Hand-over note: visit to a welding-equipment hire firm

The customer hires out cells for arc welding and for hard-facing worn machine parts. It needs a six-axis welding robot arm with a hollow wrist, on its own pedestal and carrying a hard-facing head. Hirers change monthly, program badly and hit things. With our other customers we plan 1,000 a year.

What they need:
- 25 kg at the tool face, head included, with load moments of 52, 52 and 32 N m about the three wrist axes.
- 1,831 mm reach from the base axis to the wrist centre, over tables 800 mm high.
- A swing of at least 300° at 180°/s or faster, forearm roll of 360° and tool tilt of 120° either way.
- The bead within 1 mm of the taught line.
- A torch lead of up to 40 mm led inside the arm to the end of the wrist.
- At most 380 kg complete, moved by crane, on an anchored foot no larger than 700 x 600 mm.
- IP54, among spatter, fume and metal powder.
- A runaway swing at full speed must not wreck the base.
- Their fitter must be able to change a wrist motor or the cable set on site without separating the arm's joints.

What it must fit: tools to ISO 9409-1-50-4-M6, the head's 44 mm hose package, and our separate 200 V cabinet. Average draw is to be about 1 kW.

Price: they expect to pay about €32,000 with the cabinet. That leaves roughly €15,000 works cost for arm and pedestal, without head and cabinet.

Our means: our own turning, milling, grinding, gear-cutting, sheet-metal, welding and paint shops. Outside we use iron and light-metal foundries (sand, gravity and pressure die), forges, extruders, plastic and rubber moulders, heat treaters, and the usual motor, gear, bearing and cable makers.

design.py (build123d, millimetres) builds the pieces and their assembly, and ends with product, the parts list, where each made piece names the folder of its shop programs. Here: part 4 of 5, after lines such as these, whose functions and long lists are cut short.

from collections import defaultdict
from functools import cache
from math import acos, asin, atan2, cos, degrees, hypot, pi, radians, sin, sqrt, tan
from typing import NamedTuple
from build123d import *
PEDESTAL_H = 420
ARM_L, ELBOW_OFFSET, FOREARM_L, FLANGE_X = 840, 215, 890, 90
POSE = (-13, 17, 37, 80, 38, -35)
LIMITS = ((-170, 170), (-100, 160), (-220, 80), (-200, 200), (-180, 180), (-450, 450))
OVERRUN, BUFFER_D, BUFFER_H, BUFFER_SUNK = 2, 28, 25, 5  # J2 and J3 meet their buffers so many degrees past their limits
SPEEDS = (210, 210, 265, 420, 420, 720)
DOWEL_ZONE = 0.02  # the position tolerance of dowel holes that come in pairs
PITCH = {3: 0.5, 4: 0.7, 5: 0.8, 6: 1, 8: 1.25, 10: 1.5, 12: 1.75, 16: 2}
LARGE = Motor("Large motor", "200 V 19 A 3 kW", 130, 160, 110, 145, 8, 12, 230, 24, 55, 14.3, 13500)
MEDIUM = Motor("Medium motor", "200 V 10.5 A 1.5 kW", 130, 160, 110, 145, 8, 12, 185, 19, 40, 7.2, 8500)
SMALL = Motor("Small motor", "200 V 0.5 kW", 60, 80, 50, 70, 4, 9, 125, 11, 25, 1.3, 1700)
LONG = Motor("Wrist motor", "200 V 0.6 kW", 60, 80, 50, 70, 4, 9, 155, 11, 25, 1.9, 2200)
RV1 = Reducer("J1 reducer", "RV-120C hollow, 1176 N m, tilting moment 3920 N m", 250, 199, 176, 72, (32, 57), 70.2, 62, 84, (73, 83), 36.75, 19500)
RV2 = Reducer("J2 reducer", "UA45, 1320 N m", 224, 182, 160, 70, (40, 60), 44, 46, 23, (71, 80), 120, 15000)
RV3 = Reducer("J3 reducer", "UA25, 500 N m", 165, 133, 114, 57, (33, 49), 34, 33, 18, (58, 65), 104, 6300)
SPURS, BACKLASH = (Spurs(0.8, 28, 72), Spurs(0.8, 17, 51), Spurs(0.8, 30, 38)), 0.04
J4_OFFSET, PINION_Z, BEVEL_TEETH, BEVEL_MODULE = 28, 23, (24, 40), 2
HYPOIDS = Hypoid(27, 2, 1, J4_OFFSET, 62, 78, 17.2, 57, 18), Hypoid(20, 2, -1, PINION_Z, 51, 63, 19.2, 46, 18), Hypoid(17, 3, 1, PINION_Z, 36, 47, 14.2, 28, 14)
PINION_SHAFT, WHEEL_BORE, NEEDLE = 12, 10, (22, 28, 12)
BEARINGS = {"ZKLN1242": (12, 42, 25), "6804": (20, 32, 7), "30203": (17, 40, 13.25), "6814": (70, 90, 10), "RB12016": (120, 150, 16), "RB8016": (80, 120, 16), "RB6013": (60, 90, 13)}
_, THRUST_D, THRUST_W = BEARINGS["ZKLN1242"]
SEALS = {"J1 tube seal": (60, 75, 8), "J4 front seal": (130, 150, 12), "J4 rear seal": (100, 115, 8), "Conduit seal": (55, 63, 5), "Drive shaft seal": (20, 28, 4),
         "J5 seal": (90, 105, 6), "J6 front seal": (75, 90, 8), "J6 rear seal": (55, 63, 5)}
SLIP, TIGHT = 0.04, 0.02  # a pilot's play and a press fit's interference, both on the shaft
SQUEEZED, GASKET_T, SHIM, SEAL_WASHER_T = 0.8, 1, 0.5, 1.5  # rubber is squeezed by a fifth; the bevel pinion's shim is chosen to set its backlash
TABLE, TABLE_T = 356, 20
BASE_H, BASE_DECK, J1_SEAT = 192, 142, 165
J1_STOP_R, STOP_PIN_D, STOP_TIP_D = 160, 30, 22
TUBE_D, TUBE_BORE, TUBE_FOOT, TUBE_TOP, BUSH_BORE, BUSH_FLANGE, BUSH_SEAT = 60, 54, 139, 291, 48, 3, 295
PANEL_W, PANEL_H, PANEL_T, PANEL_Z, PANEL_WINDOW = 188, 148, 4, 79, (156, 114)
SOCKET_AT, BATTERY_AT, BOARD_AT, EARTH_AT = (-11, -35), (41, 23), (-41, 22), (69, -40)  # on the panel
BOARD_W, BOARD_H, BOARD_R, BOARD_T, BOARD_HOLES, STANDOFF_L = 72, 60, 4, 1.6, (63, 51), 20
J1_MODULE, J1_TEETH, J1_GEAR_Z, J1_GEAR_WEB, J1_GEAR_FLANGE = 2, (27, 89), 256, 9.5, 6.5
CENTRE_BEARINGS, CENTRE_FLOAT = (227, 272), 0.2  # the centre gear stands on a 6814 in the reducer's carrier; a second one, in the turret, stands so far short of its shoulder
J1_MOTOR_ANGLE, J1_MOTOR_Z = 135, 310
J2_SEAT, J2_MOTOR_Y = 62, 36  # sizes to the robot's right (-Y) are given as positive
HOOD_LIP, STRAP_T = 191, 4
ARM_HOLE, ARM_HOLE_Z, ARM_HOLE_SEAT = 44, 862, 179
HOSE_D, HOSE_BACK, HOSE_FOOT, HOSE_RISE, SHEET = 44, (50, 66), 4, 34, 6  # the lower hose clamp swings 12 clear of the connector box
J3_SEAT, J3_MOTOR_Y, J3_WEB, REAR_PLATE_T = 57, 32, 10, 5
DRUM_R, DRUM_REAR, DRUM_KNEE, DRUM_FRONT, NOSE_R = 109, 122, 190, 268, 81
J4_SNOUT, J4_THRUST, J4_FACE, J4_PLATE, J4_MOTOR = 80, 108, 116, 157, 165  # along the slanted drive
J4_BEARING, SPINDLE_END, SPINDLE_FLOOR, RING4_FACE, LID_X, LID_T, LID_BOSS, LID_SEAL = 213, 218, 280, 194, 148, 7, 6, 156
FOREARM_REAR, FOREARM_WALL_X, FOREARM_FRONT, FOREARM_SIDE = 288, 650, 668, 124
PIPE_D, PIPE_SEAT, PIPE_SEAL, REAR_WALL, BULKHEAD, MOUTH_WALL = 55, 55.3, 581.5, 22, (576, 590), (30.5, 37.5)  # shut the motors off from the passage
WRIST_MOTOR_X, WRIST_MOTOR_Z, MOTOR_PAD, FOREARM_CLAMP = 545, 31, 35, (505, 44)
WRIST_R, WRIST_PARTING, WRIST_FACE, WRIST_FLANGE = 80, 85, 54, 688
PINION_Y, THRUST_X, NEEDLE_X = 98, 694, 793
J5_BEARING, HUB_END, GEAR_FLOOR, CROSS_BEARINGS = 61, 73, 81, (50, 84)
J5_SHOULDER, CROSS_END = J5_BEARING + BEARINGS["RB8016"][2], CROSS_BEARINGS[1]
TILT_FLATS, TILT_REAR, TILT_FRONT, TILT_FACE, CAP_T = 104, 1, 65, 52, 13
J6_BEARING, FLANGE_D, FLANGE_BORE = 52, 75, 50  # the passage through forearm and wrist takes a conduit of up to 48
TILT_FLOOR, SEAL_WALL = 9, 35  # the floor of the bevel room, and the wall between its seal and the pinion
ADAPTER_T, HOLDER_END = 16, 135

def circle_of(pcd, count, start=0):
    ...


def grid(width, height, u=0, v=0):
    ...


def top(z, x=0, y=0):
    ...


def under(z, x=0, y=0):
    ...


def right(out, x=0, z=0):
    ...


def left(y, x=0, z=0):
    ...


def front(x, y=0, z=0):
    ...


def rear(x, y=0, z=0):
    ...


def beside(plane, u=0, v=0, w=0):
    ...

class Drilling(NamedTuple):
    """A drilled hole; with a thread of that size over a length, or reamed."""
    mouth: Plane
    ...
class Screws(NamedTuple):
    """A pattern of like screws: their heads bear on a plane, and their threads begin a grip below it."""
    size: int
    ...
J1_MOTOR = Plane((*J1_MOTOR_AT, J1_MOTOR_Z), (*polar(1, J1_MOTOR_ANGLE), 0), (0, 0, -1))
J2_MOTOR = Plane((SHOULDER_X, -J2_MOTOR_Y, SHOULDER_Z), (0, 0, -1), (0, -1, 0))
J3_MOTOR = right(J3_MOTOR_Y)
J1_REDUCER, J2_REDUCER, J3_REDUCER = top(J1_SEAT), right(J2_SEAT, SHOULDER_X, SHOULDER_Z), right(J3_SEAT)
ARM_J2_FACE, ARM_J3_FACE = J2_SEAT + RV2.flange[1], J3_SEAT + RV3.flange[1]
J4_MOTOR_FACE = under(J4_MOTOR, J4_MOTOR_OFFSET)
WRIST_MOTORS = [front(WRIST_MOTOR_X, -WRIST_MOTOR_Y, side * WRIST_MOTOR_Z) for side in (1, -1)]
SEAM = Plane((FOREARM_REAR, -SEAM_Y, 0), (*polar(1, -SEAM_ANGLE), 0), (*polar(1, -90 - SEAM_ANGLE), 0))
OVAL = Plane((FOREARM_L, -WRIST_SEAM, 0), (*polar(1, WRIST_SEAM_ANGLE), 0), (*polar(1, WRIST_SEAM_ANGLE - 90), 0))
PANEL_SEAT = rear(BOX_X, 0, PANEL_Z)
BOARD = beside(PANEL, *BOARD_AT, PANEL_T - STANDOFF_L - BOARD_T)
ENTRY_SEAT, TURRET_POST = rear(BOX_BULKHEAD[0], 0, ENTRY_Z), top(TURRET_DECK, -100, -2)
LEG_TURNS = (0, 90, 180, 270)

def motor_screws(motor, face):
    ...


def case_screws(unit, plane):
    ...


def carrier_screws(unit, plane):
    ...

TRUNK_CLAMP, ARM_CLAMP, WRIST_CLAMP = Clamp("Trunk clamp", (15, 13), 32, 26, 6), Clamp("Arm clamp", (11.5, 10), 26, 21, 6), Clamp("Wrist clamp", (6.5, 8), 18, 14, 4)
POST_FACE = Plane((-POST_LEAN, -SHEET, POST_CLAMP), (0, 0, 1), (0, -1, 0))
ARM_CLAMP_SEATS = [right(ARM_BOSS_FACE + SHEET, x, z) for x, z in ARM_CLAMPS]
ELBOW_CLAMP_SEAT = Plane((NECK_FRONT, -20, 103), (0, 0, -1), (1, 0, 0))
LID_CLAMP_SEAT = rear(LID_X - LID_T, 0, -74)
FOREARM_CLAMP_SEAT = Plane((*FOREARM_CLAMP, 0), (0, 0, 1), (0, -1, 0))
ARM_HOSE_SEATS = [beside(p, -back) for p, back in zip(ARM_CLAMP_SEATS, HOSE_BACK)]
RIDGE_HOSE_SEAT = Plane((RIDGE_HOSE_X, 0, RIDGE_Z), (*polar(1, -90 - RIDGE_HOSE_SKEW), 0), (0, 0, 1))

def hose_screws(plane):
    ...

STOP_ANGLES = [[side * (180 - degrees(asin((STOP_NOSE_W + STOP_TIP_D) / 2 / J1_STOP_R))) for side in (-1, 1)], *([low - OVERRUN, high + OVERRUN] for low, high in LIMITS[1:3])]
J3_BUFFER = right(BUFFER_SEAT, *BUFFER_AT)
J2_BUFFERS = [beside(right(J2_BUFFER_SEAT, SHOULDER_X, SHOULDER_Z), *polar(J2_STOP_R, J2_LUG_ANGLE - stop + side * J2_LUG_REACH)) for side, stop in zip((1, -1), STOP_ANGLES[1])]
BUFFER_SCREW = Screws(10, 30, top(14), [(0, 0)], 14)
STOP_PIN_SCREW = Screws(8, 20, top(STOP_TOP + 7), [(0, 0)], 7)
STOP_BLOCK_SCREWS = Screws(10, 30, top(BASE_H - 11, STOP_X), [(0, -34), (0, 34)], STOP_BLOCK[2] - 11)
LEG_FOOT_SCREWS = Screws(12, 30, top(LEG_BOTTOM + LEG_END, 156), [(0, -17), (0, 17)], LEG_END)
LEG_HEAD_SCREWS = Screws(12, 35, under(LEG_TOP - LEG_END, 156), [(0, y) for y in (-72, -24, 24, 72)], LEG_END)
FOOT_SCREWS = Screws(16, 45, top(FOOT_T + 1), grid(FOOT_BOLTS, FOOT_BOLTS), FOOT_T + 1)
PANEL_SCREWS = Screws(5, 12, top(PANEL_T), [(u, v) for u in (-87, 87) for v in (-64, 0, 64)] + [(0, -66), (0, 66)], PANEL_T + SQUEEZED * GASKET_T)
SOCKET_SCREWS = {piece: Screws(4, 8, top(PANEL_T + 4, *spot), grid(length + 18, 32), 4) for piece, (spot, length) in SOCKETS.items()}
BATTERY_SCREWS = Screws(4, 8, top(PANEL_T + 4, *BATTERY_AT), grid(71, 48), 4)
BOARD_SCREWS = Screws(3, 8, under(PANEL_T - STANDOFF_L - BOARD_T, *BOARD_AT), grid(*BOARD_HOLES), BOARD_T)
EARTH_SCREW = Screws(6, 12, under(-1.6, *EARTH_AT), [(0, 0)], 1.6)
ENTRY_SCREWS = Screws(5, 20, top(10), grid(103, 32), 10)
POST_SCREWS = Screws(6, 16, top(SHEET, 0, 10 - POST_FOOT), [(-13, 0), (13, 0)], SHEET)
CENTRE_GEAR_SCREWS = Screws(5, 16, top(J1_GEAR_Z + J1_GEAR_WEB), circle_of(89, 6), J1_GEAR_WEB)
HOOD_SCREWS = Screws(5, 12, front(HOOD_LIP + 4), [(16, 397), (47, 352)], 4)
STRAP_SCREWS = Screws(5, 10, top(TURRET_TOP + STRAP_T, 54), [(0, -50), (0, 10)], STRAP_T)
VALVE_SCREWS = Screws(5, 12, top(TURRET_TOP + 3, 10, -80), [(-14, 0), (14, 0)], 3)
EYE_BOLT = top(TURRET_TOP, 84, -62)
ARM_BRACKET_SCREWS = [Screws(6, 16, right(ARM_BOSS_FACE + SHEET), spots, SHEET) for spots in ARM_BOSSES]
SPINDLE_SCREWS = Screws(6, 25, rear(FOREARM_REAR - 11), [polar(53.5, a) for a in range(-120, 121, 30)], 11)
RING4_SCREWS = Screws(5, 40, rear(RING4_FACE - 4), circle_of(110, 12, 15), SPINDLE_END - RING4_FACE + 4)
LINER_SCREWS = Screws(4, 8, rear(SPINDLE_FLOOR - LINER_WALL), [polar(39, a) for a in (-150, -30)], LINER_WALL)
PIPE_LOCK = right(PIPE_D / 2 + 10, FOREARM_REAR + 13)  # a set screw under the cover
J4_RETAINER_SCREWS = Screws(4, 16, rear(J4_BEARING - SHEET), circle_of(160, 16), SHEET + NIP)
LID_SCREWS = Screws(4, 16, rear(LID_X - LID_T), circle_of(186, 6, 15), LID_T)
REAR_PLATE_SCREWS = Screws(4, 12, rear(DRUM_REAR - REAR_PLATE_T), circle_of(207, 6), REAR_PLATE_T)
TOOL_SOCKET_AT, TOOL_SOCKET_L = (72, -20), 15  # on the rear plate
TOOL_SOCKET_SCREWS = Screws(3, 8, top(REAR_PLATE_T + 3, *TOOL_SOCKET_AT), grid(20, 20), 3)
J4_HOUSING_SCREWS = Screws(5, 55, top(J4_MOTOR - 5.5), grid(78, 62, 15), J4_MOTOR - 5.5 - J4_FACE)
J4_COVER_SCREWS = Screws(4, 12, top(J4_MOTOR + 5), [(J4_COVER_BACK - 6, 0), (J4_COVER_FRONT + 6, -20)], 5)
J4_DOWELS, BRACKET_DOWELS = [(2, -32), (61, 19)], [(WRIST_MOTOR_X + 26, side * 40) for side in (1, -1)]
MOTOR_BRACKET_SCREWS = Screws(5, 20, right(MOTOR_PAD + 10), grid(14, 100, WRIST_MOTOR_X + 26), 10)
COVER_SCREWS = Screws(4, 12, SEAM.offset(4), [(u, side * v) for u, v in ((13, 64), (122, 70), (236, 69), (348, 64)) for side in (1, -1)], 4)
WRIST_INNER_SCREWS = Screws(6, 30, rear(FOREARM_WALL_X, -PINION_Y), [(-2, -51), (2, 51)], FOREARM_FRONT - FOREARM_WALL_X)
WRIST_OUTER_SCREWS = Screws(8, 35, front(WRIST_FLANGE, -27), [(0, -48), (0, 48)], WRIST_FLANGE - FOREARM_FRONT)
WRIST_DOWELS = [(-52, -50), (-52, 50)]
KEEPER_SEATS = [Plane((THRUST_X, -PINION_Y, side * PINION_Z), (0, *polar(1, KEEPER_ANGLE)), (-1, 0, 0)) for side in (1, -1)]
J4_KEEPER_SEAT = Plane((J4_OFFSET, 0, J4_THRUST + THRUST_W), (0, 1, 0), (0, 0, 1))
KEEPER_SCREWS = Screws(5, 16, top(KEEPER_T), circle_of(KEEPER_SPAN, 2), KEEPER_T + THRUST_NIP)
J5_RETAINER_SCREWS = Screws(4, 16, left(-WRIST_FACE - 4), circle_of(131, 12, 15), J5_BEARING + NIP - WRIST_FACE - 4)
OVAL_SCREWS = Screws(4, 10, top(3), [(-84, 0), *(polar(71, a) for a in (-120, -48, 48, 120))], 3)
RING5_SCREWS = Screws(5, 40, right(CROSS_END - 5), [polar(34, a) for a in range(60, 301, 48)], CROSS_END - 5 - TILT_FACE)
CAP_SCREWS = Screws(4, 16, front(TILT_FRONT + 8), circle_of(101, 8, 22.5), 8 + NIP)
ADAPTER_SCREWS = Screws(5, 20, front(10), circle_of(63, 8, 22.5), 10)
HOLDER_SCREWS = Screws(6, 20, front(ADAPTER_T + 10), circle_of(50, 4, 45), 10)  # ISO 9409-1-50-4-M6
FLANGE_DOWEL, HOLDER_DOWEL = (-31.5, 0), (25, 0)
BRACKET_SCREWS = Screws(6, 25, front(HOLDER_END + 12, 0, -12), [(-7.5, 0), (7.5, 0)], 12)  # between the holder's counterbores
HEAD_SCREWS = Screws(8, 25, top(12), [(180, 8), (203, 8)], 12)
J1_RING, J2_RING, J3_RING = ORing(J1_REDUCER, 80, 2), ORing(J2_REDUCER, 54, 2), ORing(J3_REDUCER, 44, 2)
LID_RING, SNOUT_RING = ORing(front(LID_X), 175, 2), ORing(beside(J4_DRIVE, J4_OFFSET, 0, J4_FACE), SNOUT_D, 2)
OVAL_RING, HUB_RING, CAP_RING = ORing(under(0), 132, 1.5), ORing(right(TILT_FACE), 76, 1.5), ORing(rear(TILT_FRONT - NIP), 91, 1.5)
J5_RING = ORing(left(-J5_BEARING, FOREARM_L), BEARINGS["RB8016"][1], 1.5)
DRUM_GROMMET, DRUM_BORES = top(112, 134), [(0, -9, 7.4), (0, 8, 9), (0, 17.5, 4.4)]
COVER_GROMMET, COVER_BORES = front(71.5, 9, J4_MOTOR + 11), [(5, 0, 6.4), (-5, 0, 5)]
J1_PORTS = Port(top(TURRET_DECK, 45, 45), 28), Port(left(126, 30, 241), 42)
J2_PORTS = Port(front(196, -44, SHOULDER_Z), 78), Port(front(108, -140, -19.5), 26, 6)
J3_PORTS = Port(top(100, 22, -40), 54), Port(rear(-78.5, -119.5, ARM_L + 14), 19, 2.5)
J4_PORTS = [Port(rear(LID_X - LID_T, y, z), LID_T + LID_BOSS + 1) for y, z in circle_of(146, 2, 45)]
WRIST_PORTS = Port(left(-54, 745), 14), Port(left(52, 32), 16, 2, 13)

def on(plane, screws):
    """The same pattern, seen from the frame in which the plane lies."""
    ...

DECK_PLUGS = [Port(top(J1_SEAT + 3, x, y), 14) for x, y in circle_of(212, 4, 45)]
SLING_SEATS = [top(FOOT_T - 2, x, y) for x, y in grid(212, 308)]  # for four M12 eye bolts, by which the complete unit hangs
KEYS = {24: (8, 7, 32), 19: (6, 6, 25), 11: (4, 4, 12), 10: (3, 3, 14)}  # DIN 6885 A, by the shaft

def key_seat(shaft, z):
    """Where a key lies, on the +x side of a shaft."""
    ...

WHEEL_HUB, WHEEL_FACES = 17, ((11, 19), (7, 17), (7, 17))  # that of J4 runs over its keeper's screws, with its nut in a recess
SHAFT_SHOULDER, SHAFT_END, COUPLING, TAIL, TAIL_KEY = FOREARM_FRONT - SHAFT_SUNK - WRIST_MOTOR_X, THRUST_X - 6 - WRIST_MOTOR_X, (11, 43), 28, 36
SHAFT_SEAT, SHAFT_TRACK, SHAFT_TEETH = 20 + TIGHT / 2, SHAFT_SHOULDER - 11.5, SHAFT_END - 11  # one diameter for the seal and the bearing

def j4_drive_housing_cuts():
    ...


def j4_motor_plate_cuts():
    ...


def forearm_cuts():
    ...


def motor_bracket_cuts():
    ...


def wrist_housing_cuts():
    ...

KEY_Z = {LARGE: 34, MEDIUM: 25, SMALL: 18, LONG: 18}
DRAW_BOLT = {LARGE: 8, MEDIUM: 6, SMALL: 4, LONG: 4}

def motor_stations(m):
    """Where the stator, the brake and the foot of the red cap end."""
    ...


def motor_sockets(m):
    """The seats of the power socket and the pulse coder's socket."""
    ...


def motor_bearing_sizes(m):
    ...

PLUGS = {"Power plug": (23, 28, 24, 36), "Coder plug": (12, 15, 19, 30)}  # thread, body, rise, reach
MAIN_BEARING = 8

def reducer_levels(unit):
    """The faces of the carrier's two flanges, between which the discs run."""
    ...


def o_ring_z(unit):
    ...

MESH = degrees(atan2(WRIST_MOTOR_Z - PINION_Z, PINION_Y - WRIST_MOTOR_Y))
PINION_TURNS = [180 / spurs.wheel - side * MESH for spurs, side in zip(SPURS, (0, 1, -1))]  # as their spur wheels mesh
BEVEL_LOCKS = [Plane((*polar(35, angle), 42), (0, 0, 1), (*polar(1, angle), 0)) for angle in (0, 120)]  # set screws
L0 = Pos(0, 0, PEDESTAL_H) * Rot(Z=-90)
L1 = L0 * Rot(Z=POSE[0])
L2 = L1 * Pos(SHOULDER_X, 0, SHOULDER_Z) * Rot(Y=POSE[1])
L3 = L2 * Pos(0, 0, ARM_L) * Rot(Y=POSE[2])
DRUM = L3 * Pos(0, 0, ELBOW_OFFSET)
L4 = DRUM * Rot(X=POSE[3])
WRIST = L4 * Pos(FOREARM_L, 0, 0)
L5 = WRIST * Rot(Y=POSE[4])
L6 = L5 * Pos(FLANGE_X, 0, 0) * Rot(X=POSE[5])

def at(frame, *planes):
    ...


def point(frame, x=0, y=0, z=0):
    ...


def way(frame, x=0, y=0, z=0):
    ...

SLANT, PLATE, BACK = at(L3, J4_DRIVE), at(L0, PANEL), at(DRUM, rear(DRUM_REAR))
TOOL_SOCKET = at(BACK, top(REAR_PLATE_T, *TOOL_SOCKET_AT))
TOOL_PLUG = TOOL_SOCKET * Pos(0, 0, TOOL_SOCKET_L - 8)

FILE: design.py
MOTOR_FRAMES = [at(L1, J1_MOTOR), at(L1, J2_MOTOR), at(L3, J3_MOTOR), at(SLANT, J4_MOTOR_FACE), *(at(L4, face) for face in WRIST_MOTORS)]
ROTOR_FRAMES = [frame * Rot(Z=turn) for frame, turn in zip(MOTOR_FRAMES, (180, 0, 0, 0, 180 + MESH, 180 - MESH))]
PINION_SEATS = [at(SLANT, top(J4_THRUST, J4_OFFSET)), *(at(L4, rear(THRUST_X + THRUST_W, -PINION_Y, side * PINION_Z)) for side in (1, -1))]
PINION_FRAMES = [frame * Rot(Z=turn) for frame, turn in zip(PINION_SEATS, PINION_TURNS)]
CROSS = at(L5, right(0))
MOTORS = (LARGE, LARGE, MEDIUM, SMALL, LONG, LONG)
MOTOR_BODIES = ("turret", "turret", "elbow", "elbow", "forearm", "forearm")

# ======== Copies, joins and the order of assembly

PLACES, BODIES, JOINS, NAMED = defaultdict(list), defaultdict(list, frame=[]), [], {}


def copy(piece, body, place):
    PLACES[piece].append(place)
    BODIES[body].append(f"{piece}-{len(PLACES[piece])}")
    return BODIES[body][-1]


def copies(piece, shape):
    return [shape.moved(place) for place in PLACES[piece]]


def pressed(one, other):
    JOINS.append([one, other, "press"])


class Bench:
    """The steps by which one group is put together."""

    def __init__(self, name):
        self.name, self.steps = name, []

    def bring(self, names, source=None, travel=0):
        self.steps.append({"put": names, "from": source, "travel": travel} if self.steps and source else {"put": names})
        return names

    def put(self, piece, body, place, source=None, travel=60):
        return self.bring([copy(piece, body, place)], source or way(place, z=1), travel)[0]

    def mount(self, group, source, travel):
        self.steps += [{"group": group.name, "steps": group.steps}, {"put": ["@" + group.name], "from": source, "travel": travel}]

    def screw(self, screws, body, frame, beyond=2):
        names = [copy(f"Screw M{screws.size}x{screws.length}", body, at(frame, p)) for p in screws.planes()]
        return self.bring(names, way(at(frame, screws.heads), z=1), screws.length + beyond)

    def bearing(self, name, place, shaft, housing, side, travel=60):
        """shaft and housing: the body of each ring and the copy that it is pressed on; an outer ring without one is clamped."""
        rings = [copy(f"Bearing {name} {ring}", body, place) for ring, (body, _) in (("inner", shaft), ("outer", housing))]
        pressed(rings[0], shaft[1])
        if housing[1]:
            pressed(rings[1], housing[1])
        self.bring(rings, way(place, z=side), travel)

    def press(self, piece, body, place, into, side=1, travel=60):
        pressed(self.put(piece, body, place, way(place, z=side), travel), into)

    def key(self, shaft, z, body, frame, into, end=1):
        self.press("Key {}x{}x{}".format(*KEYS[shaft]), body, at(frame, key_seat(shaft, z)), into, 1, KEYS[shaft][1])
        self.round_the_corner(way(frame, z=end), 80)

    def round_the_corner(self, source, travel):
        """What was put last came from another side first."""
        step = self.steps[-1]
        step["path"] = [[round(v * length, 3) for v in direction] for direction, length in ((step.pop("from"), step.pop("travel")), (source, travel))]

    def clamp(self, name, clamp, body, frame, plane, reach):
        NAMED[name] = (self.put(clamp.name, body, at(frame, plane), travel=30), clamp, at(frame, plane))
        self.screw(clamp.screws(plane, reach), body, frame)

    def o_ring(self, ring, body, frame, travel=60):
        self.put(f"O-ring {ring.bore}x{ring.cord}", body, at(frame, ring.mouth.offset(-ring.section()[1] / 2)), travel=travel)

    def plugs(self, ports, body, frame):
        for port in ports:
            self.put("Threaded plug", body, at(frame, port.plug), travel=40)

    def hose_clamp(self, body, frame, plane):
        self.put("Hose clamp", body, at(frame, plane))
        self.screw(hose_screws(plane), body, frame, 60)

    def buffer(self, body, frame, floor):
        self.put("Buffer", body, at(frame, floor))
        self.screw(BUFFER_SCREW, body, at(frame, floor))


def motor_group(k):
    m, body, frame, bench = MOTORS[k], MOTOR_BODIES[k], MOTOR_FRAMES[k], Bench(f"J{k + 1} motor")
    parts = {part: copy(f"{m.name} {part}", body, frame) for part in ("stator", "winding", "brake", "coder")}
    parts["rotor"] = copy(f"{m.name} rotor", f"J{k + 1} rotor", ROTOR_FRAMES[k])
    bearings = [copy(f"{m.name} bearing", body, frame * Pos(0, 0, z)) for z in (motor_stations(m)[0], -2 - motor_bearing_sizes(m)[2])]
    bench.bring([*parts.values(), *bearings])
    NAMED[f"J{k + 1}"] = parts
    bench.key(m.shaft, KEY_Z[m], f"J{k + 1} rotor", ROTOR_FRAMES[k], parts["rotor"])
    if not m.small:
        bench.put("O-ring 112x2", body, frame * Pos(0, 0, -0.8))
        for plug, socket in zip(PLUGS, motor_sockets(m)):
            parts[plug] = bench.put(plug, body, at(frame, socket), travel=20)
    return bench


def geared_motor_group(k, unit, gap, bolt_l):
    bench, rotor = motor_group(k), f"J{k + 1} rotor"
    bench.put(f"{unit.name} input", rotor, ROTOR_FRAMES[k])
    bench.screw(Screws(DRAW_BOLT[MOTORS[k]], bolt_l, top(gap + unit.spurs[1]), [(0, 0)], 0), rotor, ROTOR_FRAMES[k])
    return bench


def reducer_group(unit, frame, carrier_body, case_body):
    bench, (low, high) = Bench(unit.name), reducer_levels(unit)
    bench.bring([copy(f"{unit.name} case", case_body, frame), copy(f"{unit.name} carrier", carrier_body, frame),
                 *(copy(f"{unit.name} disc", carrier_body, frame * Pos(0, 0, z)) for z in (low + 0.2, (low + high) / 2 + 0.6)),
                 *(copy(f"{unit.name} crank", carrier_body if unit is RV1 else f"{unit.name} crank {k}", frame * Pos(u, v)) for k, (u, v) in enumerate(circle_of(2 * unit.cranks, 3), 1)),
                 *(copy(f"{unit.name} bearing", case_body, frame * Pos(0, 0, z)) for z in (low - MAIN_BEARING, high)),
                 copy(f"{unit.name} seal", case_body, frame * Pos(0, 0, 3.5)),
                 *(copy(f"Centre bearing {ring}", body, L0 * Pos(0, 0, CENTRE_BEARINGS[0])) for ring, body in (("inner", "J1 centre gear"), ("outer", carrier_body)) if unit is RV1)])
    bench.put(f"O-ring {unit.barrel - 4}x2", case_body, frame * Pos(0, 0, o_ring_z(unit)))
    return bench


def post_group(name, body, frame):
    bench = Bench(name + " post")
    bench.put("Clamp post", body, frame)
    bench.clamp(name, TRUNK_CLAMP, body, frame, POST_FACE, SHEET)
    return bench


def sealed_cover(piece, ring, body, frame):
    bench = Bench(piece.lower())
    bench.put(piece, body, frame)
    bench.o_ring(ring, body, frame)
    return bench


def fit_pinion(bench, k, keeper):
    """A hypoid pinion is screwed into mesh through its needle bearing; keeper, key, spur wheel and nut follow."""
    gear, frame, body, housing, shaft = HYPOIDS[k], PINION_FRAMES[k], f"J{k + 4} pinion", MOTOR_BODIES[k + 3], Bench(f"J{k + 4} pinion shaft")
    pinion = shaft.put(f"J{k + 4} hypoid pinion", body, frame)
    shaft.bearing("ZKLN1242", frame, (body, pinion), (housing, None), 1)
    bench.mount(shaft, way(frame, z=1), 210 if k else 110)
    bench.steps[-1].update(lead=round(gear.hand * 2 * pi * gear.base() / gear.ratio, 4), at=point(frame))
    bench.put("Bearing keeper", housing, keeper)
    bench.screw(KEEPER_SCREWS, housing, keeper)
    bench.key(WHEEL_BORE, THRUST_W + 8, body, frame, pinion)
    bench.put(f"J{k + 4} wheel", body, frame * Pos(0, 0, THRUST_W))
    bench.put("Nut M8", body, frame * Pos(0, 0, THRUST_W + WHEEL_HUB))


def turret_group():
    down, up = way(L0, z=-1), way(L0, z=1)
    reducer = reducer_group(RV1, at(L0, J1_REDUCER), "frame", "turret")
    PLACES["J1 reducer case"][0] = at(L1, J1_REDUCER)
    centre = L1 * Rot(Z=J1_MOTOR_ANGLE + 180 / J1_TEETH[1])
    reducer.press("J1 reducer input", "J1 centre gear", at(centre, J1_REDUCER), "Centre bearing inner-1")
    reducer.put("Centre gear", "J1 centre gear", centre)
    reducer.screw(CENTRE_GEAR_SCREWS, "J1 centre gear", centre)
    reducer.bearing("6814", L1 * Pos(0, 0, CENTRE_BEARINGS[1]), ("J1 centre gear", "J1 reducer input-1"), ("turret", "Turret-1"), 1)
    base = Bench("base")
    base.put("Base", "frame", L0)
    base.press("Cable tube", "frame", L0, "Base-1", -1, 320)
    base.plugs(DECK_PLUGS, "frame", L0)
    base.put("Stop block", "frame", L0)
    base.screw(STOP_BLOCK_SCREWS, "frame", L0)
    base.o_ring(J1_RING, "frame", L0, 150)
    base.press("Cable bush", "frame", at(L0, under(TUBE_FOOT)), "Cable tube-1", 1, 160)
    bench = Bench("turret")
    bench.put("Turret", "turret", L1)
    bench.put("Stop pin", "turret", L1 * Pos(J1_STOP_R, 0), down, 130)
    bench.screw(STOP_PIN_SCREW, "turret", L1 * Pos(J1_STOP_R, 0))
    for floor in J2_BUFFERS:
        bench.buffer("turret", L1, floor)
    bench.press("Cable bush", "turret", at(L1, under(BUSH_SEAT)), "Turret-1", 1, 90)
    bench.press("J1 tube seal", "turret", at(L1, under(292)), "Turret-1", 1, 90)
    bench.mount(reducer, down, 100)
    bench.screw(case_screws(RV1, J1_REDUCER), "turret", L1)
    bench.mount(base, down, 180)
    bench.screw(carrier_screws(RV1, J1_REDUCER), "frame", L0)
    bench.mount(post_group("turret", "turret", at(L1, TURRET_POST)), up, 280)
    bench.screw(POST_SCREWS, "turret", at(L1, TURRET_POST))
    bench.plugs([*J1_PORTS, J2_PORTS[0]], "turret", L1)
    bench.o_ring(J2_RING, "turret", L1, 130)
    motor = motor_group(0)
    motor.put("J1 pinion", "J1 rotor", ROTOR_FRAMES[0])
    motor.put("Pinion washer", "J1 rotor", ROTOR_FRAMES[0] * Pos(0, 0, LARGE.shaft_l + 0.5))
    motor.screw(Screws(8, 20, top(LARGE.shaft_l + 3.5), [(0, 0)], 3), "J1 rotor", ROTOR_FRAMES[0])
    bench.mount(motor, up, 320)
    bench.screw(motor_screws(LARGE, J1_MOTOR), "turret", L1)
    return bench


def arm_group():
    bench, inward = Bench("lower arm"), way(L2, y=1)
    bench.put("Lower arm", "arm", L2)
    bench.press("Hub plug", "arm", at(L2, left(-ARM_J2_FACE - 33)), "Lower arm-1")
    bench.press("Head plug", "arm", at(L2, right(ARM_HOLE_SEAT - 4, 0, ARM_HOLE_Z)), "Lower arm-1")
    for unit, plane, carrier, body in ((RV2, right(J2_SEAT), at(L1, J2_REDUCER), "turret"), (RV3, right(J3_SEAT, 0, ARM_L), at(L3, J3_REDUCER), "elbow")):
        bench.mount(reducer_group(unit, carrier, body, "arm"), inward, 60)
        PLACES[f"{unit.name} case"][0] = at(L2, plane)
        bench.screw(case_screws(unit, plane), "arm", L2)
    bench.plugs([J2_PORTS[1], J3_PORTS[1]], "arm", L2)
    for k, name in enumerate(("Lower", "Upper")):
        bench.put(f"{name} bracket", "arm", L2, way(L2, y=-1))
        bench.screw(ARM_BRACKET_SCREWS[k], "arm", L2)
        bench.clamp(name.lower(), ARM_CLAMP, "arm", L2, ARM_CLAMP_SEATS[k], SHEET)
        bench.hose_clamp("arm", L2, ARM_HOSE_SEATS[k])
    return bench


def j4_drive_group():
    bench = Bench("J4 drive")
    housing = bench.put("J4 drive housing", "elbow", SLANT)
    bench.press("Needle bearing", "elbow", at(SLANT, top(J4_SNOUT + 1, J4_OFFSET)), housing, -1)
    for u, v in J4_DOWELS:
        bench.press("Dowel", "elbow", at(SLANT, top(J4_PLATE - 9, u, v)), housing)
    return bench


def elbow_group():
    forearm = Bench("forearm")
    forearm.put("Forearm", "forearm", L4)
    forearm.put("J4 spindle", "forearm", L4, way(L4, x=-1))
    forearm.screw(SPINDLE_SCREWS, "forearm", L4)
    for frame in MOTOR_FRAMES[4:]:
        forearm.press("Drive shaft seal", "forearm", frame * Pos(0, 0, SHAFT_TRACK), "Forearm-1")
    forearm.press("Conduit seal", "forearm", at(L4, front(PIPE_SEAL)), "Forearm-1", 1, 100)
    forearm.clamp("forearm", WRIST_CLAMP, "forearm", L4, FOREARM_CLAMP_SEAT, 7)
    for x, z in BRACKET_DOWELS:
        forearm.press("Dowel", "forearm", at(L4, right(MOTOR_PAD - 9, x, z)), "Forearm-1")
    bench, back = Bench("elbow"), way(L3, x=-1)
    bench.put("Elbow housing", "elbow", L3)
    bench.bearing("RB12016", at(DRUM, front(J4_BEARING)), ("forearm", "J4 spindle-1"), ("elbow", None), -1, 120)
    bench.put("J4 retainer", "elbow", at(DRUM, rear(J4_BEARING)), travel=120)
    bench.screw(J4_RETAINER_SCREWS, "elbow", DRUM)
    bench.press("J4 front seal", "elbow", at(DRUM, rear(DRUM_FRONT)), "Elbow housing-1", -1)
    bench.mount(forearm, way(L3, x=1), 100)
    bench.put("J4 ring shim", "forearm", at(L4, rear(J4_BEARING)), travel=100)
    bench.put("J4 hypoid ring", "forearm", L4, back, 100)
    bench.put("Seal sleeve", "forearm", L4, back, 100)
    bench.screw(RING4_SCREWS, "forearm", L4)
    bench.o_ring(SNOUT_RING, "elbow", L3)
    bench.mount(j4_drive_group(), way(SLANT, z=1), 90)
    fit_pinion(bench, 0, at(SLANT, J4_KEEPER_SEAT))
    bench.put("J4 motor plate", "elbow", SLANT)
    bench.screw(J4_HOUSING_SCREWS, "elbow", SLANT)
    motor = motor_group(3)
    motor.put("J4 pinion", "J4 rotor", ROTOR_FRAMES[3])
    motor.put("End washer", "J4 rotor", ROTOR_FRAMES[3] * Pos(0, 0, SMALL.shaft_l + 0.5))
    motor.screw(Screws(4, 12, top(SMALL.shaft_l + 2), [(0, 0)], 2), "J4 rotor", ROTOR_FRAMES[3])
    bench.mount(motor, way(SLANT, z=1), 60)
    bench.screw(motor_screws(SMALL, J4_MOTOR_FACE), "elbow", SLANT)
    bench.mount(sealed_cover("Gear room lid", LID_RING, "elbow", DRUM), back, 60)
    bench.screw(LID_SCREWS, "elbow", DRUM)
    bench.press("J4 rear seal", "elbow", at(DRUM, front(LID_SEAL)), "Gear room lid-1", -1)
    bench.put("Cable liner", "forearm", L4, back, 200)
    bench.screw(LINER_SCREWS, "forearm", L4, 160)
    bench.plugs(J4_PORTS, "elbow", DRUM)
    bench.plugs(J3_PORTS[:1], "elbow", L3)
    bench.o_ring(J3_RING, "elbow", L3)
    bench.press("Drum grommet", "elbow", at(L3, DRUM_GROMMET), "Elbow housing-1", 1, 22)
    bench.round_the_corner(back, 40)
    bench.clamp("lid", WRIST_CLAMP, "elbow", DRUM, LID_CLAMP_SEAT, 7)
    bench.clamp("elbow", ARM_CLAMP, "elbow", L3, ELBOW_CLAMP_SEAT, 11)
    bench.hose_clamp("elbow", L3, RIDGE_HOSE_SEAT)
    bench.buffer("elbow", L3, J3_BUFFER)
    return bench

def wrist_group():
    flange = Bench("flange")
    flange.put("Hollow flange", "flange", L6)
    flange.bearing("RB6013", at(L5, front(J6_BEARING)), ("flange", "Hollow flange-1"), ("tilt", "Tilt body-1"), -1)
    bevel = at(L5, front(0)) * Rot(Z=180 / BEVEL_TEETH[1])
    flange.press("Bevel ring", "flange", bevel, "Hollow flange-1", -1)
    for lock in BEVEL_LOCKS:
        flange.put("Set screw", "flange", at(bevel, lock.offset(2 * TIGHT - 1.5)), travel=20)
    hub = Bench("J5 hub")
    hub.put("J5 hub", "tilt", CROSS)
    seats = ("J6 cross shaft", "Bevel pinion-1"), ("tilt", "J5 hub-1")
    hub.bearing("30203", at(CROSS, top(CROSS_BEARINGS[0])), *seats, -1)
    hub.put("Bevel shim", "J6 cross shaft", CROSS * Pos(0, 0, CROSS_BEARINGS[0] - SHIM), way(CROSS, z=-1))
    hub.put("Bevel pinion", "J6 cross shaft", CROSS, way(CROSS, z=-1), 70)
    hub.put("Bearing spacer", "J6 cross shaft", CROSS)
    hub.bearing("30203", at(CROSS, under(CROSS_BEARINGS[1])), *seats, -1)
    tilt = Bench("tilt body")
    tilt.put("Tilt body", "tilt", L5)
    tilt.press("J6 rear seal", "tilt", at(L5, front(TILT_FLOOR - SEALS["J6 rear seal"][2])), "Tilt body-1", 1, 70)
    tilt.mount(flange, way(L5, x=1), 70)
    tilt.mount(sealed_cover("J6 cap", CAP_RING, "tilt", L5), way(L5, x=1), 60)
    tilt.screw(CAP_SCREWS, "tilt", L5)
    tilt.press("J6 front seal", "tilt", at(L5, rear(TILT_FRONT + CAP_T)), "J6 cap-1", -1)
    tilt.plugs(WRIST_PORTS[1:], "tilt", L5)
    tilt.o_ring(HUB_RING, "tilt", L5)
    tilt.mount(hub, way(CROSS, z=1), 40)
    bench, out = Bench("wrist"), way(L4, y=-1)
    bench.put("Wrist housing", "forearm", L4)
    bench.bearing("RB8016", CROSS * Pos(0, 0, J5_BEARING), ("tilt", "J5 hub-1"), ("forearm", "Wrist housing-1"), -1, 70)
    bench.o_ring(J5_RING, "forearm", L4)
    bench.put("J5 retainer", "forearm", at(WRIST, right(0)), way(L4, y=1))
    bench.screw(J5_RETAINER_SCREWS, "forearm", WRIST)
    bench.press("J5 seal", "forearm", CROSS * Pos(0, 0, WRIST_FACE), "J5 retainer-1", -1)
    bench.mount(tilt, way(L4, y=1), 70)
    bench.put("J5 ring shim", "tilt", CROSS * Pos(0, 0, J5_SHOULDER))
    bench.put("J5 hypoid ring", "tilt", L5, out)
    bench.screw(RING5_SCREWS, "tilt", L5)
    bench.put("J6 ring shim", "J6 cross shaft", CROSS * Pos(0, 0, CROSS_END))
    bench.put("J6 hypoid ring", "J6 cross shaft", CROSS)
    bench.put("Nut M12", "J6 cross shaft", CROSS * Pos(0, 0, CROSS_END + 11))
    for k, side, keeper in zip((1, 2), (1, -1), KEEPER_SEATS):
        bench.press("Needle bearing", "forearm", at(L4, rear(NEEDLE_X + NEEDLE[2], -PINION_Y, side * PINION_Z)), "Wrist housing-1", 1, 160)
        fit_pinion(bench, k, at(L4, keeper))
    bench.plugs(WRIST_PORTS[:1], "forearm", L4)
    for y, z in WRIST_DOWELS:
        bench.press("Dowel", "forearm", at(L4, rear(FOREARM_FRONT + 9, y, z)), "Wrist housing-1")
    return bench


def rear_plate_group():
    bench = Bench("rear plate")
    plate = bench.put("Rear plate", "elbow", BACK)
    bench.press("Conduit seal", "elbow", at(BACK, top(1)), plate)
    bench.put("Tool socket", "elbow", TOOL_SOCKET)
    bench.screw(TOOL_SOCKET_SCREWS, "elbow", BACK)
    return bench


def panel_group():
    bench, inside = Bench("connector panel"), way(PLATE, z=-1)
    bench.put("Connector plate", "frame", PLATE)
    for u, v in grid(*BOARD_HOLES, *BOARD_AT):
        bench.press("Standoff", "frame", at(PLATE, under(PANEL_T, u, v)), "Connector plate-1", -1, 20)
    bench.put("Pulse coder board", "frame", at(L0, BOARD), inside)
    bench.screw(BOARD_SCREWS, "frame", PLATE)
    for piece, screws in (*SOCKET_SCREWS.items(), ("Battery box", BATTERY_SCREWS)):
        bench.put(piece, "frame", PLATE)
        bench.screw(screws, "frame", PLATE)
    bench.put("Earth lock washer", "frame", at(PLATE, under(0, *EARTH_AT)))
    bench.put("Earth screw", "frame", at(PLATE, EARTH_SCREW.heads))
    bench.put("Earth lock washer", "frame", at(PLATE, top(PANEL_T, *EARTH_AT)))
    bench.put("Earth nut", "frame", at(PLATE, top(PANEL_T + EARTH_SCREW.grip, *EARTH_AT)))
    return bench


def robot_order():
    line, up = Bench("robot"), way(L0, z=1)
    line.put("Floor plate", "frame", L0 * Pos(0, 0, -PEDESTAL_H))
    for turn in LEG_TURNS:
        line.put("Pedestal leg", "frame", L0 * Rot(Z=turn))
        line.screw(LEG_FOOT_SCREWS, "frame", L0 * Rot(Z=turn))
    line.put("Pedestal top", "frame", L0 * Pos(0, 0, -TABLE_T))
    for turn in LEG_TURNS:
        line.screw(LEG_HEAD_SCREWS, "frame", L0 * Rot(Z=turn))
    line.mount(turret_group(), up, 60)
    for x, y in FOOT_SCREWS.spots:
        line.put("Washer M16", "frame", at(L0, beside(FOOT_SCREWS.heads, x, y, -3)), travel=20)
        line.round_the_corner(way(L0, x, y), 200)
        line.screw(FOOT_SCREWS._replace(spots=[(x, y)]), "frame", L0)
        line.round_the_corner(way(L0, x, y), 200)
    line.put("Turret plug", "turret", at(L1, EYE_BOLT))  # the eye bolt that lifted turret and base is out again
    for p in SLING_SEATS:  # the eyes stand in line with slings that lean out past hood and arm
        line.put("Eye bolt", "frame", at(L0, p) * Rot(Z=90))
    line.mount(arm_group(), way(L1, y=-1), 120)
    line.screw(carrier_screws(RV2, J2_REDUCER), "turret", L1)
    line.mount(geared_motor_group(1, RV2, J2_SEAT - J2_MOTOR_Y, 70), way(L1, y=1), 320)
    line.screw(motor_screws(LARGE, J2_MOTOR), "turret", L1)
    line.mount(elbow_group(), way(L1, y=1), 80)
    line.bring([copy("Bonded washer", "elbow", at(L3, p)) for p in carrier_screws(RV3, J3_REDUCER).planes(SEAL_WASHER_T)], way(L1, y=1), 100)
    line.screw(carrier_screws(RV3, J3_REDUCER), "elbow", L3)
    line.mount(geared_motor_group(2, RV3, J3_SEAT - J3_MOTOR_Y, 60), way(L1, y=1), 200)
    line.screw(motor_screws(MEDIUM, J3_MOTOR), "elbow", L3)
    line.put("Motor bracket", "forearm", L4, way(L4, y=-1), 120)
    line.screw(MOTOR_BRACKET_SCREWS, "forearm", L4, 60)
    for k in (4, 5):
        body, frame, shaft = f"J{k + 1} rotor", ROTOR_FRAMES[k], Bench(f"J{k + 1} drive shaft")
        drive = shaft.put(f"J{k + 1} drive shaft", body, frame)
        shaft.bearing("6804", frame * Pos(0, 0, SHAFT_SHOULDER - 7), (body, drive), ("forearm", "Forearm-1"), -1, 160)
        shaft.key(LONG.shaft, TAIL_KEY, body, frame, drive, -1)
        line.mount(shaft, way(L4, x=1), 160)
        JOINS.append([line.put("Coupling", body, frame, way(L4, x=-1), 60), drive, "clamp"])
        line.round_the_corner(way(L4, y=-1), 120)
    line.mount(wrist_group(), way(L4, x=1), 60)
    line.screw(WRIST_INNER_SCREWS, "forearm", L4)
    line.screw(WRIST_OUTER_SCREWS, "forearm", L4)
    for k, face in zip((4, 5), WRIST_MOTORS):  # each motor comes and goes through the cover's window, with the wrist in place
        line.mount(motor_group(k), way(L4, x=-1), LONG.shaft_l + 2)
        line.round_the_corner(way(L4, y=-1), 120)
        line.screw(motor_screws(LONG, face), "forearm", L4, LONG.length)
        line.round_the_corner(way(L4, y=-1), 120)
        JOINS.append([f"Coupling-{k - 3}", NAMED[f"J{k + 1}"]["rotor"], "clamp"])
    line.put("Cover grommet", "elbow", at(SLANT, COVER_GROMMET), way(SLANT, z=1))
    line.put("Cable entry", "frame", at(L0, ENTRY_SEAT), travel=130)  # closed round the trunk, which a cord has drawn down the tube and out of the panel's window
    line.screw(ENTRY_SCREWS, "frame", at(L0, ENTRY_SEAT), 110)
    line.put("Panel gasket", "frame", at(L0, PANEL_SEAT))
    line.mount(panel_group(), way(PLATE, z=1), 70)
    line.screw(PANEL_SCREWS, "frame", PLATE)
    line.mount(sealed_cover("Wrist cover", OVAL_RING, "forearm", at(L4, OVAL)), way(at(L4, OVAL), z=1), 90)
    line.screw(OVAL_SCREWS, "forearm", at(L4, OVAL), 80)
    line.put("Conduit pipe", "forearm", L4, way(L4, x=-1), 490)
    line.put("Pipe set screw", "forearm", at(L4, PIPE_LOCK))
    line.mount(rear_plate_group(), way(BACK, z=1), 60)
    line.screw(REAR_PLATE_SCREWS, "elbow", DRUM)
    for piece, body, place, source, screws, frame in (
            ("Forearm cover", "forearm", at(L4, SEAM), way(L4, y=-1), COVER_SCREWS, L4),
            ("J4 motor cover", "elbow", SLANT, None, J4_COVER_SCREWS, SLANT),
            ("Motor hood", "turret", L1, way(L1, y=1), HOOD_SCREWS, L1), ("Hood strap", "turret", at(L1, STRAP_SCREWS.heads.offset(-STRAP_T)), way(L1, y=1, z=1), STRAP_SCREWS, L1),
            ("Valve box", "turret", L1, None, VALVE_SCREWS, L1)):
        line.put(piece, body, place, source, 240 if "otor" in piece else 90)
        line.screw(screws, body, frame, 80)
    line.put("Cabinet plug", "frame", PLATE)
    ahead = way(L6, x=1)
    line.press("Dowel", "flange", at(L6, front(-9, *FLANGE_DOWEL)), "Hollow flange-1")
    line.put("Tool adapter", "flange", L6, ahead)
    line.screw(ADAPTER_SCREWS, "flange", L6)
    line.press("Dowel", "flange", at(L6, front(ADAPTER_T - 9, *HOLDER_DOWEL)), "Tool adapter-1")
    for piece, source, screws in (("Tool holder", ahead, HOLDER_SCREWS), ("Head bracket", ahead, BRACKET_SCREWS), ("Process head", way(L6, z=-1), HEAD_SCREWS)):
        line.put(piece, "flange", L6, source)
        line.screw(screws, "flange", L6)
    line.put("Tool plug", "elbow", TOOL_PLUG, travel=20)
    return line.steps


# Screws, set screws and nuts go in with threadlocker, and plugs with thread sealant; the earth stud stays dry.
# Flange sealant closes the wrist's flange, both faces of the J4 motor plate, the rear plate and the covers of forearm and J4 motor.
# It also keeps the J4 grease out of the cable bore: between seal sleeve, ring gear, shim, inner ring and spindle, and under the heads of the ring gear's screws.
# These films and the grease are not drawn
ORDER = robot_order()

# ======== Pieces

YELLOW, DARK = "#f0cd14 paint", "#303134 paint"
IRON, A356, GEAR_STEEL, S235, ALLOY = "cast iron", "aluminium A356", "case-hardening steel 16MnCr5", "mild steel S235", "aluminium 6061-T6"
# Lower arm, elbow housing, J4 drive housing, forearm, wrist housing, tilt body and J6 cap are A356-T6, heat-treated before they are machined.
MADE = {
    "Floor plate": (S235, "#5d5c56 paint"), "Pedestal leg": ("ductile iron", "#9a9ea0 paint"), "Pedestal top": (S235, "#9a9ea0 paint"),
    "Base": (IRON, DARK), "Connector plate": (S235, "zinc steel"), "Pulse coder board": ("FR4", "green plastic"), "Clamp post": (S235, "zinc steel"), "Cable tube": ("steel C45", "blackened steel"),
    "Centre gear": (GEAR_STEEL, "steel"), "J1 pinion": (GEAR_STEEL, "steel"), "Pinion washer": (S235, "blackened steel"),
    "Turret": (IRON, YELLOW), "Motor hood": (A356, YELLOW), "Hood strap": (S235, "blackened steel"),
    "Lower arm": (A356, YELLOW), "Hub plug": (ALLOY, "aluminium"), "Head plug": (ALLOY, YELLOW), "Lower bracket": (S235, DARK), "Upper bracket": (S235, DARK),
    "Elbow housing": (A356, YELLOW), "J4 spindle": ("steel C45", "blackened steel"), "Seal sleeve": ("steel C45", "blackened steel"), "Gear room lid": (ALLOY, "aluminium"),
    "Rear plate": ("aluminium 5052-H32", DARK), "J4 drive housing": (A356, YELLOW), "J4 motor plate": (ALLOY, YELLOW), "J4 motor cover": (A356, YELLOW),
    "J4 pinion": (GEAR_STEEL, "steel"), "J4 wheel": (GEAR_STEEL, "steel"), "J5 wheel": (GEAR_STEEL, "steel"), "J6 wheel": (GEAR_STEEL, "steel"),
    "J5 drive shaft": (GEAR_STEEL, "steel"), "J6 drive shaft": (GEAR_STEEL, "steel"), "J4 ring shim": ("steel C45", "steel"), "J5 ring shim": ("steel C45", "steel"), "J6 ring shim": ("steel C45", "steel"),
    "Forearm": (A356, YELLOW), "Forearm cover": (A356, YELLOW), "Motor bracket": (ALLOY, "aluminium"),
    "Wrist housing": (A356, DARK), "Wrist cover": (A356, DARK), "Bearing spacer": ("free-cutting steel 11SMnPb30", "steel"), "Bearing keeper": ("alloy steel 42CrMo4", "blackened steel"),
    "J5 retainer": (S235, "blackened steel"), "J5 hub": ("steel C45", "blackened steel"), "Tilt body": (A356, DARK), "J6 cap": (A356, DARK), "Hollow flange": ("steel C45", "blackened steel"),
    "Tool adapter": (ALLOY, DARK), "Head bracket": (ALLOY, DARK), "Panel gasket": ("rubber NBR", "black rubber"),
    "J4 retainer": (S235, "blackened steel"), "Conduit pipe": (ALLOY, "aluminium"), "Cable liner": ("PA6", "white plastic"),
    "Stop block": ("alloy steel 42CrMo4", "blackened steel"), "Stop pin": ("alloy steel 42CrMo4", "blackened steel")}
PIECES = {name: {"folder": name.lower().replace(" ", "_"), "material": material, "finish": finish} for name, (material, finish) in MADE.items()}


def dowelled(holes):
    """Each pair of dowel holes is reamed in one set-up; the first pair and its face are the datums."""
    features = [{"at": list(hole.mouth.offset(-hole.depth / 2).origin), "d": hole.d, "size": "H7", "position": DOWEL_ZONE} for hole in holes]
    return {"datums": [list(beside(holes[0].mouth, holes[0].d).origin), *(feature["at"] for feature in features[:2])], "features": features}


TOLERANCES = {piece: dowelled([cut for cut in cuts if isinstance(cut, Drilling) and cut.reamed]) for piece, cuts in (
    ("Wrist housing", wrist_housing_cuts()), ("Forearm", forearm_cuts()), ("Motor bracket", motor_bracket_cuts()),
    ("J4 drive housing", j4_drive_housing_cuts()), ("J4 motor plate", j4_motor_plate_cuts()))}


def buy(piece, name, finish=None, grams=None, threads=(), material="steel"):
    PIECES[piece] = {"bought": name}
    if finish:
        PIECES[piece].update(finish=finish, material=material, threads=list(threads))
    if grams:
        PIECES[piece]["grams"] = round(grams)


def thread(mouth, size, length, male=False, pitch=None):
    return {"male": male, "d": size, "pitch": pitch or PITCH[size], "from": list(mouth.origin), "to": list(mouth.offset(-length).origin)}


def tapped_for(screws, length):
    return [thread(p, screws.size, length) for p in screws.planes(screws.grip)]


for piece in PLACES:
    kind, _, size = piece.partition(" ")
    if kind == "Screw":
        PIECES[piece] = {"bought": f"ISO4762 {size}", "finish": "blackened steel"}
    elif kind in ("Nut", "Washer", "O-ring"):
        buy(piece, {"Nut": "ISO4035", "Washer": "ISO7089", "O-ring": "ORING"}[kind] + " " + size)
    elif kind == "Key":
        buy(piece, f"parallel key DIN 6885 A {size}", "steel")
for name, sizes in BEARINGS.items():
    for ring in ("inner", "outer"):
        if name == "6804":
            buy(f"Bearing {name} {ring}", f"BEARING {name}")
        else:
            kind = {"R": "crossed-roller", "6": "thin-section ball", "Z": "preloaded double-row angular-contact thrust ball", "3": "taper-roller"}[name[0]]
            buy(f"Bearing {name} {ring}", "{} bearing {}, {} x {} x {}".format(kind, name, *sizes), "steel")
for piece, sizes in SEALS.items():
    buy(piece, "radial lip seal {} x {} x {} FKM".format(*sizes), "black rubber", material="rubber FKM")
for m in (LARGE, MEDIUM, SMALL, LONG):
    name = f"AC servo motor {m.rating} {m.torque} N m, up to {6000 if m.small else 5000} rpm, with oil-tight shaft, 90 V brake and absolute pulse coder"
    sockets = [[] if m.small else [thread(socket.offset(8), plug[0], 8, True, 1)] for socket, plug in zip(motor_sockets(m), PLUGS.values())]
    buy(f"{m.name} stator", name, "black paint", 0.2 * m.grams, material="aluminium")
    buy(f"{m.name} winding", name, "copper", 0.34 * m.grams, material="copper")
    buy(f"{m.name} rotor", name, "steel", 0.24 * m.grams, [thread(top(m.shaft_l), DRAW_BOLT[m], 3 * DRAW_BOLT[m])])
    buy(f"{m.name} bearing", name, "steel", 0.01 * m.grams)
    buy(f"{m.name} brake", name, "black paint", 0.17 * m.grams, sockets[0])
    buy(f"{m.name} coder", name, "#d8262c plastic", 0.03 * m.grams, sockets[1], "PBT-GF30")
for unit in (RV1, RV2, RV3):
    name = f"cycloidal reducer {unit.rating}, ratio {unit.ratio}"
    buy(f"{unit.name} case", name, "blackened steel", 0.31 * unit.grams)
    buy(f"{unit.name} carrier", name, "steel", 0.37 * unit.grams, tapped_for(carrier_screws(unit, Plane.XY), reducer_levels(unit)[0] - 3))
    buy(f"{unit.name} disc", name, "steel", 0.11 * unit.grams)
    buy(f"{unit.name} crank", name, "steel", 0.012 * unit.grams)
    buy(f"{unit.name} bearing", name, "steel", 0.01 * unit.grams)
    buy(f"{unit.name} seal", name, "black rubber", 0.005 * unit.grams, material="rubber FKM")
    buy(f"{unit.name} input", name, "steel", 0.035 * unit.grams, tapped_for(on(top(-J1_SEAT), CENTRE_GEAR_SCREWS), J1_GEAR_FLANGE) if unit is RV1 else [])
for ring in ("inner", "outer"):  # the hollow reducer comes with this bearing, under its crank wheels
    buy(f"Centre bearing {ring}", PIECES["J1 reducer case"]["bought"], "steel")
for k, gear in enumerate(HYPOIDS):
    for part in ("ring", "pinion"):
        buy(f"J{k + 4} hypoid {part}", f"high-ratio hypoid reducer set, lapped, ratio {gear.ratio}", "steel", threads=[thread(top(THRUST_W + 23), 8, 7.5, True)] * (part == "pinion"))
for part in ("ring", "pinion"):
    buy(f"Bevel {part}", "straight bevel gear pair, cut and lapped to order, module {}, {} and {} teeth".format(BEVEL_MODULE, *BEVEL_TEETH), "steel",
        threads=[thread(top(CROSS_END + 19), 12, 9, True)] if part == "pinion" else [thread(p, 4, 6.5) for p in BEVEL_LOCKS])
for clamp in (TRUNK_CLAMP, ARM_CLAMP, WRIST_CLAMP):
    buy(clamp.name, "hinged twin cable clamp for {} and {} mm".format(*clamp.bores), "black plastic", material="PA6")
buy("Power plug", "angled servo power plug, 4 poles of 46 A and 2 for the brake", "black paint", 120, [thread(top(8), PLUGS["Power plug"][0], 8, pitch=1)], "zinc")
buy("Coder plug", "angled screened plug M12, 8 poles", "black paint", 30, [thread(top(8), 12, 8, pitch=1)], "zinc")
buy("Earth screw", f"ISO4762 M{EARTH_SCREW.size}x{EARTH_SCREW.length}")
buy("Earth lock washer", "serrated lock washer DIN 6798 A 6.4", "zinc steel")
buy("Earth nut", "ISO4035 M6")
buy("Set screw", "ISO4026 M4x5")
buy("Pipe set screw", "ISO4026 M4x10")
buy("Threaded plug", "ISO4026 M8x8")
buy("Bevel shim", f"shim ring DIN 988 17 x 24 x {SHIM}", "steel")
buy("Bonded washer", f"steel washer with a bonded NBR lip, 10.7 x 18 x {SEAL_WASHER_T}", "zinc steel")
buy("Dowel", "ISO2338 6x16")
buy("Needle bearing", "drawn-cup needle bearing HK2212, {} x {} x {}".format(*NEEDLE), "steel", 15)
buy("Coupling", "single-disc servo coupling with keyed clamp hubs, 11 to 11, 5 N m", "aluminium", material="aluminium")
buy("End washer", "washer 4.3 x 15 x 1.5", "steel")
buy("Tool socket", "sealed flange socket M12, 4 poles, with a JST PA header behind", "steel", 20, [thread(top(TOOL_SOCKET_L), 12, 8, True, 1)])
buy("Tool plug", "angled plug M12, 4 poles, moulded on the tool holder's lead", "black plastic", 15, [thread(top(8), 12, 8, pitch=1)], "PA6")
buy("Standoff", f"STANDOFF M3x{STANDOFF_L}")
buy("Hose clamp", f"hinged hose package clamp {HOSE_D}", "black plastic", material="PA6")
for piece in ("Power socket", "Cabinet plug"):
    buy(piece, "latched heavy-duty connector 24B, IP65, 250 V, with 12 crimp contacts of 40 A for 6 mm2, 24 of 10 A and an earth terminal", "grey paint", 380, material="aluminium")
buy("Signal socket", "latched heavy-duty bulkhead socket 6B, IP65, screened, 24 poles with solder pins", "grey paint", 140, material="aluminium")
for piece, bores in (("Drum grommet", DRUM_BORES), ("Cover grommet", COVER_BORES)):
    buy(piece, "slit cable grommet for " + " and ".join(f"{d:g}" for *_, d in bores) + " mm", "black rubber", material="rubber NBR")
buy("Battery box", "battery box 6 V with four alkaline C cells, a gasket and a screw cap", "black plastic", 360, material="ABS")
buy("Valve box", "gas flow regulator box", "black paint", 900, material="aluminium")
buy("Eye bolt", "eye bolt DIN 580 M12", "zinc steel", threads=[thread(top(0), 12, 20.5, True)])
buy("Turret plug", "ISO4026 M12x16")
buy("Buffer", f"stop buffer {BUFFER_D} x {BUFFER_H}, steel with a polyurethane jacket", "black plastic", 70)
buy("Cable bush", f"bell-mouthed tube end bush {TUBE_BORE} x {BUSH_BORE}", "black plastic", material="PA6")
buy("Cable entry", "split cable entry frame 16B, IP54, with gasket and strain-relief grommets for {} and {} mm".format(*TRUNK_CLAMP.bores), "black plastic", material="PA6")
buy("Tool holder", "break-away tool holder, ISO 9409-1-50-4-M6", DARK, 1400, tapped_for(BRACKET_SCREWS, 16), "aluminium")
buy("Process head", "hard-facing head with coaxial powder nozzle", "#3a3c40 paint", 3200, tapped_for(HEAD_SCREWS, 16), "aluminium")

# ======== Joints and drives

LINKS = ("frame", "turret", "arm", "elbow", "forearm", "tilt", "flange")
AXES = (L1, at(L2, left(0)), at(L3, left(0)), at(L4, front(J4_BEARING)), at(L5, left(-J5_BEARING)), at(L5, front(J6_BEARING)))
# The controller limits every axis; beyond its limits J1 meets its stop block and J2 and J3 their buffers, before a cable is strained.
JOINTS = [{"name": f"J{k + 1}", "type": "hinge", "on": LINKS[k], "moves": LINKS[k + 1], "at": point(axis, z=(J1_SEAT + 30, -100, -90, 0, 0, 0)[k]), "axis": way(axis, z=1),
           "range": [limit - POSE[k] for limit in LIMITS[k]]} for k, axis in enumerate(AXES)]
for name, carrier, frame in (*((f"J{k + 1} rotor", MOTOR_BODIES[k], ROTOR_FRAMES[k]) for k in range(6)), *((f"J{k + 4} pinion", MOTOR_BODIES[k + 3], PINION_FRAMES[k]) for k in range(3)),
                             *((f"{unit.name} crank {k}", body, place) for unit, body in ((RV2, "turret"), (RV3, "elbow")) for k, place in enumerate(PLACES[f"{unit.name} crank"], 1)),
                             ("J1 centre gear", "turret", L1 * Pos(0, 0, J1_GEAR_Z)), ("J6 cross shaft", "tilt", CROSS * Pos(0, 0, J5_BEARING))):
    JOINTS.append({"name": name, "type": "hinge", "on": carrier, "moves": name, "at": point(frame), "axis": way(frame, z=1)})
STOPS = [{"joint": f"J{k + 1}", "at": round(stop - POSE[k], 2), "between": [dog, buffer]}
         for k, (dog, buffers) in enumerate((("Stop pin-1", ["Stop block-1"] * 2), ("Lower arm-1", ["Buffer-1", "Buffer-2"]), ("Lower arm-1", ["Buffer-3"] * 2)))
         for stop, buffer in zip(STOP_ANGLES[k], buffers)]

J1_STAGE, BEVEL_STAGE = (teeth[1] / teeth[0] for teeth in (J1_TEETH, BEVEL_TEETH))
COUPLES = [{"follows": follows, "drive": drive, "ratio": ratio, "between": [one + "-1", other + "-1"], "unit": True} for follows, drive, ratio, one, other in (
    ("J1 centre gear", "J1", -RV1.ratio, "J1 reducer input", "J1 reducer crank"),
    ("J4 pinion", "J4", -HYPOIDS[0].ratio, "J4 hypoid pinion", "J4 hypoid ring"),
    ("J5 pinion", "J5", -HYPOIDS[1].ratio, "J5 hypoid pinion", "J5 hypoid ring"),
    ("J6 pinion", "J6 cross shaft", HYPOIDS[2].ratio, "J6 hypoid pinion", "J6 hypoid ring"))]
for axis, unit, sense in (("J2", RV2, -1), ("J3", RV3, 1)):
    first_stage = (2 * unit.cranks - unit.sun) / unit.sun
    COUPLES += [{"follows": f"{unit.name} crank {k}", "drive": axis, "ratio": sense * unit.ratio / first_stage, "between": [f"{unit.name} crank-{k}", f"{unit.name} case-1"], "unit": True} for k in (1, 2, 3)]
    COUPLES.append({"follows": f"{axis} rotor", "drive": f"{unit.name} crank 1", "ratio": -first_stage, "between": [f"{unit.name} input-1", f"{unit.name} crank-1"], "unit": True})
COUPLES += [{"follows": "J1 rotor", "drive": "J1 centre gear", "ratio": J1_STAGE, "between": ["J1 pinion-1", "Centre gear-1"]},
            {"follows": "J6 cross shaft", "drive": "J6", "ratio": -BEVEL_STAGE, "between": ["Bevel pinion-1", "Bevel ring-1"]},
            *({"follows": f"J{k + 4} rotor", "drive": f"J{k + 4} pinion", "ratio": SPURS[k].wheel / SPURS[k].pinion, "between": [pinion, f"J{k + 4} wheel-1"]}
              for k, pinion in enumerate(("J4 pinion-1", "J5 drive shaft-1", "J6 drive shaft-1")))]

# Ratios in all: 121, 120, 104, 69, 60 and 36. J1 to J3 are rated within their reducers' torques; their motors give 1300, 1370 and 600 N m there.
# The hypoid pinions have lead angles of 9.5, 9.3 and 15 degrees. At a friction of 0.06 their meshes pass 0.79, 0.79 and 0.85,
# which with 0.98 for each other stage gives 70, 88 and 56 N m. J5 carries 0.6 of J6's moment too, 52 + 19 N m. The amplifiers limit the peaks.
TORQUES = ((980, 2450), (1320, 3300), (500, 1250), (68, 130), (80, 130), (47, 74))
DRIVES = [{"joint": f"J{k + 1}", "by": [NAMED[f"J{k + 1}"]["stator"], NAMED[f"J{k + 1}"]["rotor"]], "rated": rated, "peak": peak, "speed": SPEEDS[k], "brake": True}
          for k, (rated, peak) in enumerate(TORQUES)]
DRIVES[5]["with"] = "J5"

CYCLE = ((0.7, True, 7.3, -1.2, 1.6, 5.8, -4.3, 0), (0.7, True, 14.8, -1.5, 1.9, 11.8, -8.6, 0),
         (0.6, False, 15, -22, 5, -16, -5, 33), (1, False, 103, -15, 1.5, -16, 5, 20), (0.5, False, 104, -2.3, 6.5, 4.5, 0, -7),
         (1.2, True, 107, 12.6, -15.2, -2, -1, 5),
         (0.6, False, 103, -15, 1.5, -16, 5, 20), (1.4, False, -68, -25, -15, -60, 12, 65),
         (1, False, 0, 0, 0, 0, 0, 0))


# ======== Wiring
# The cabinet, with the amplifiers, contactors and stop circuit, stands apart; its two cables plug into the base.
#   Motors: 200 V three-phase from six amplifiers; at their joints' rated torques J1 and J2 draw 13.4 and 18.3 A (34 and 46 A at peak torque), J3 8.8 A (22 A),
#     J4 2.8 A (5.4 A), J5 and J6 4.2 A (6.8 A); power socket, Power harness. The amplifiers hold these peaks and trip on overload, behind the cabinet's breaker.
#   Brakes: 90 V, 0.3 A each, from the cabinet's brake outputs, in the same harness. They hold when dead.
#   Pulse coders: 5 V, 0.12 A each, and one serial pair each to the servo card; signal socket, 2 A fuse on the board, Pulse coder harness.
#     The sixth wire of each cable is its screen's drain; the board earths it on the connector plate, through the standoffs.
#   Break-away switch in the tool holder: 24 V, 10 mA, closed at rest; the holder's lead, tied along the water hose, tool plug and socket
#     on the rear plate, Pulse coder harness, signal socket, stop circuit.
#   Back-up: 6 V from the battery box, through a resistor and a diode on the board.
#   Earth: a wire to each motor and to the stud on the connector plate, which has a lead of its own to the cabinet.
#   Stop buttons, gate, enabling switch and break-away switch open both contactors in the cabinet, which cuts the amplifiers and drops the brakes.

LEADS = {LARGE: ("4 mm2 PTFE", 18.3), MEDIUM: ("1.5 mm2 PTFE", 8.8), SMALL: ("0.5 mm2", 2.8), LONG: ("0.5 mm2 PTFE", 4.2)}


def coder_pins(axis):
    """The nets of one pulse coder, in the order of its own plug, and their pins on the board: header J2 takes three axes, and J4 the wrist."""
    return {net: 6 * ((axis - 1) % 3) + pin for pin, net in enumerate(("+5V", "GND", f"PRQ{axis}", f"XPRQ{axis}", "+6V", "PE"), 1)}


SERVICE_LOOPS = (((-168, -12, 117), (-136, 25, 118), (-143, 72, 110), (-175, 74, 78), (-175, 32, 58)),
                 ((-165, -50, 72), (-142, -58, 96), (-163, -56, 121), (-188, -42, 102), (-180, -22, 68)),
                 ((-165, -58, 48), (-142, -76, 72), (-160, -76, 102), (-186, -56, 92), (-176, -28, 60)))
SWITCH_PINS, SWITCH_CABLE_D = {"+24V": 19, "HBK": 20}, 3.5  # on header J4


def led(frame, *points):
    return [point(frame, *p) for p in points]


def through(frame, bore, *levels):
    return [point(frame, *bore[:2], z) for z in levels]
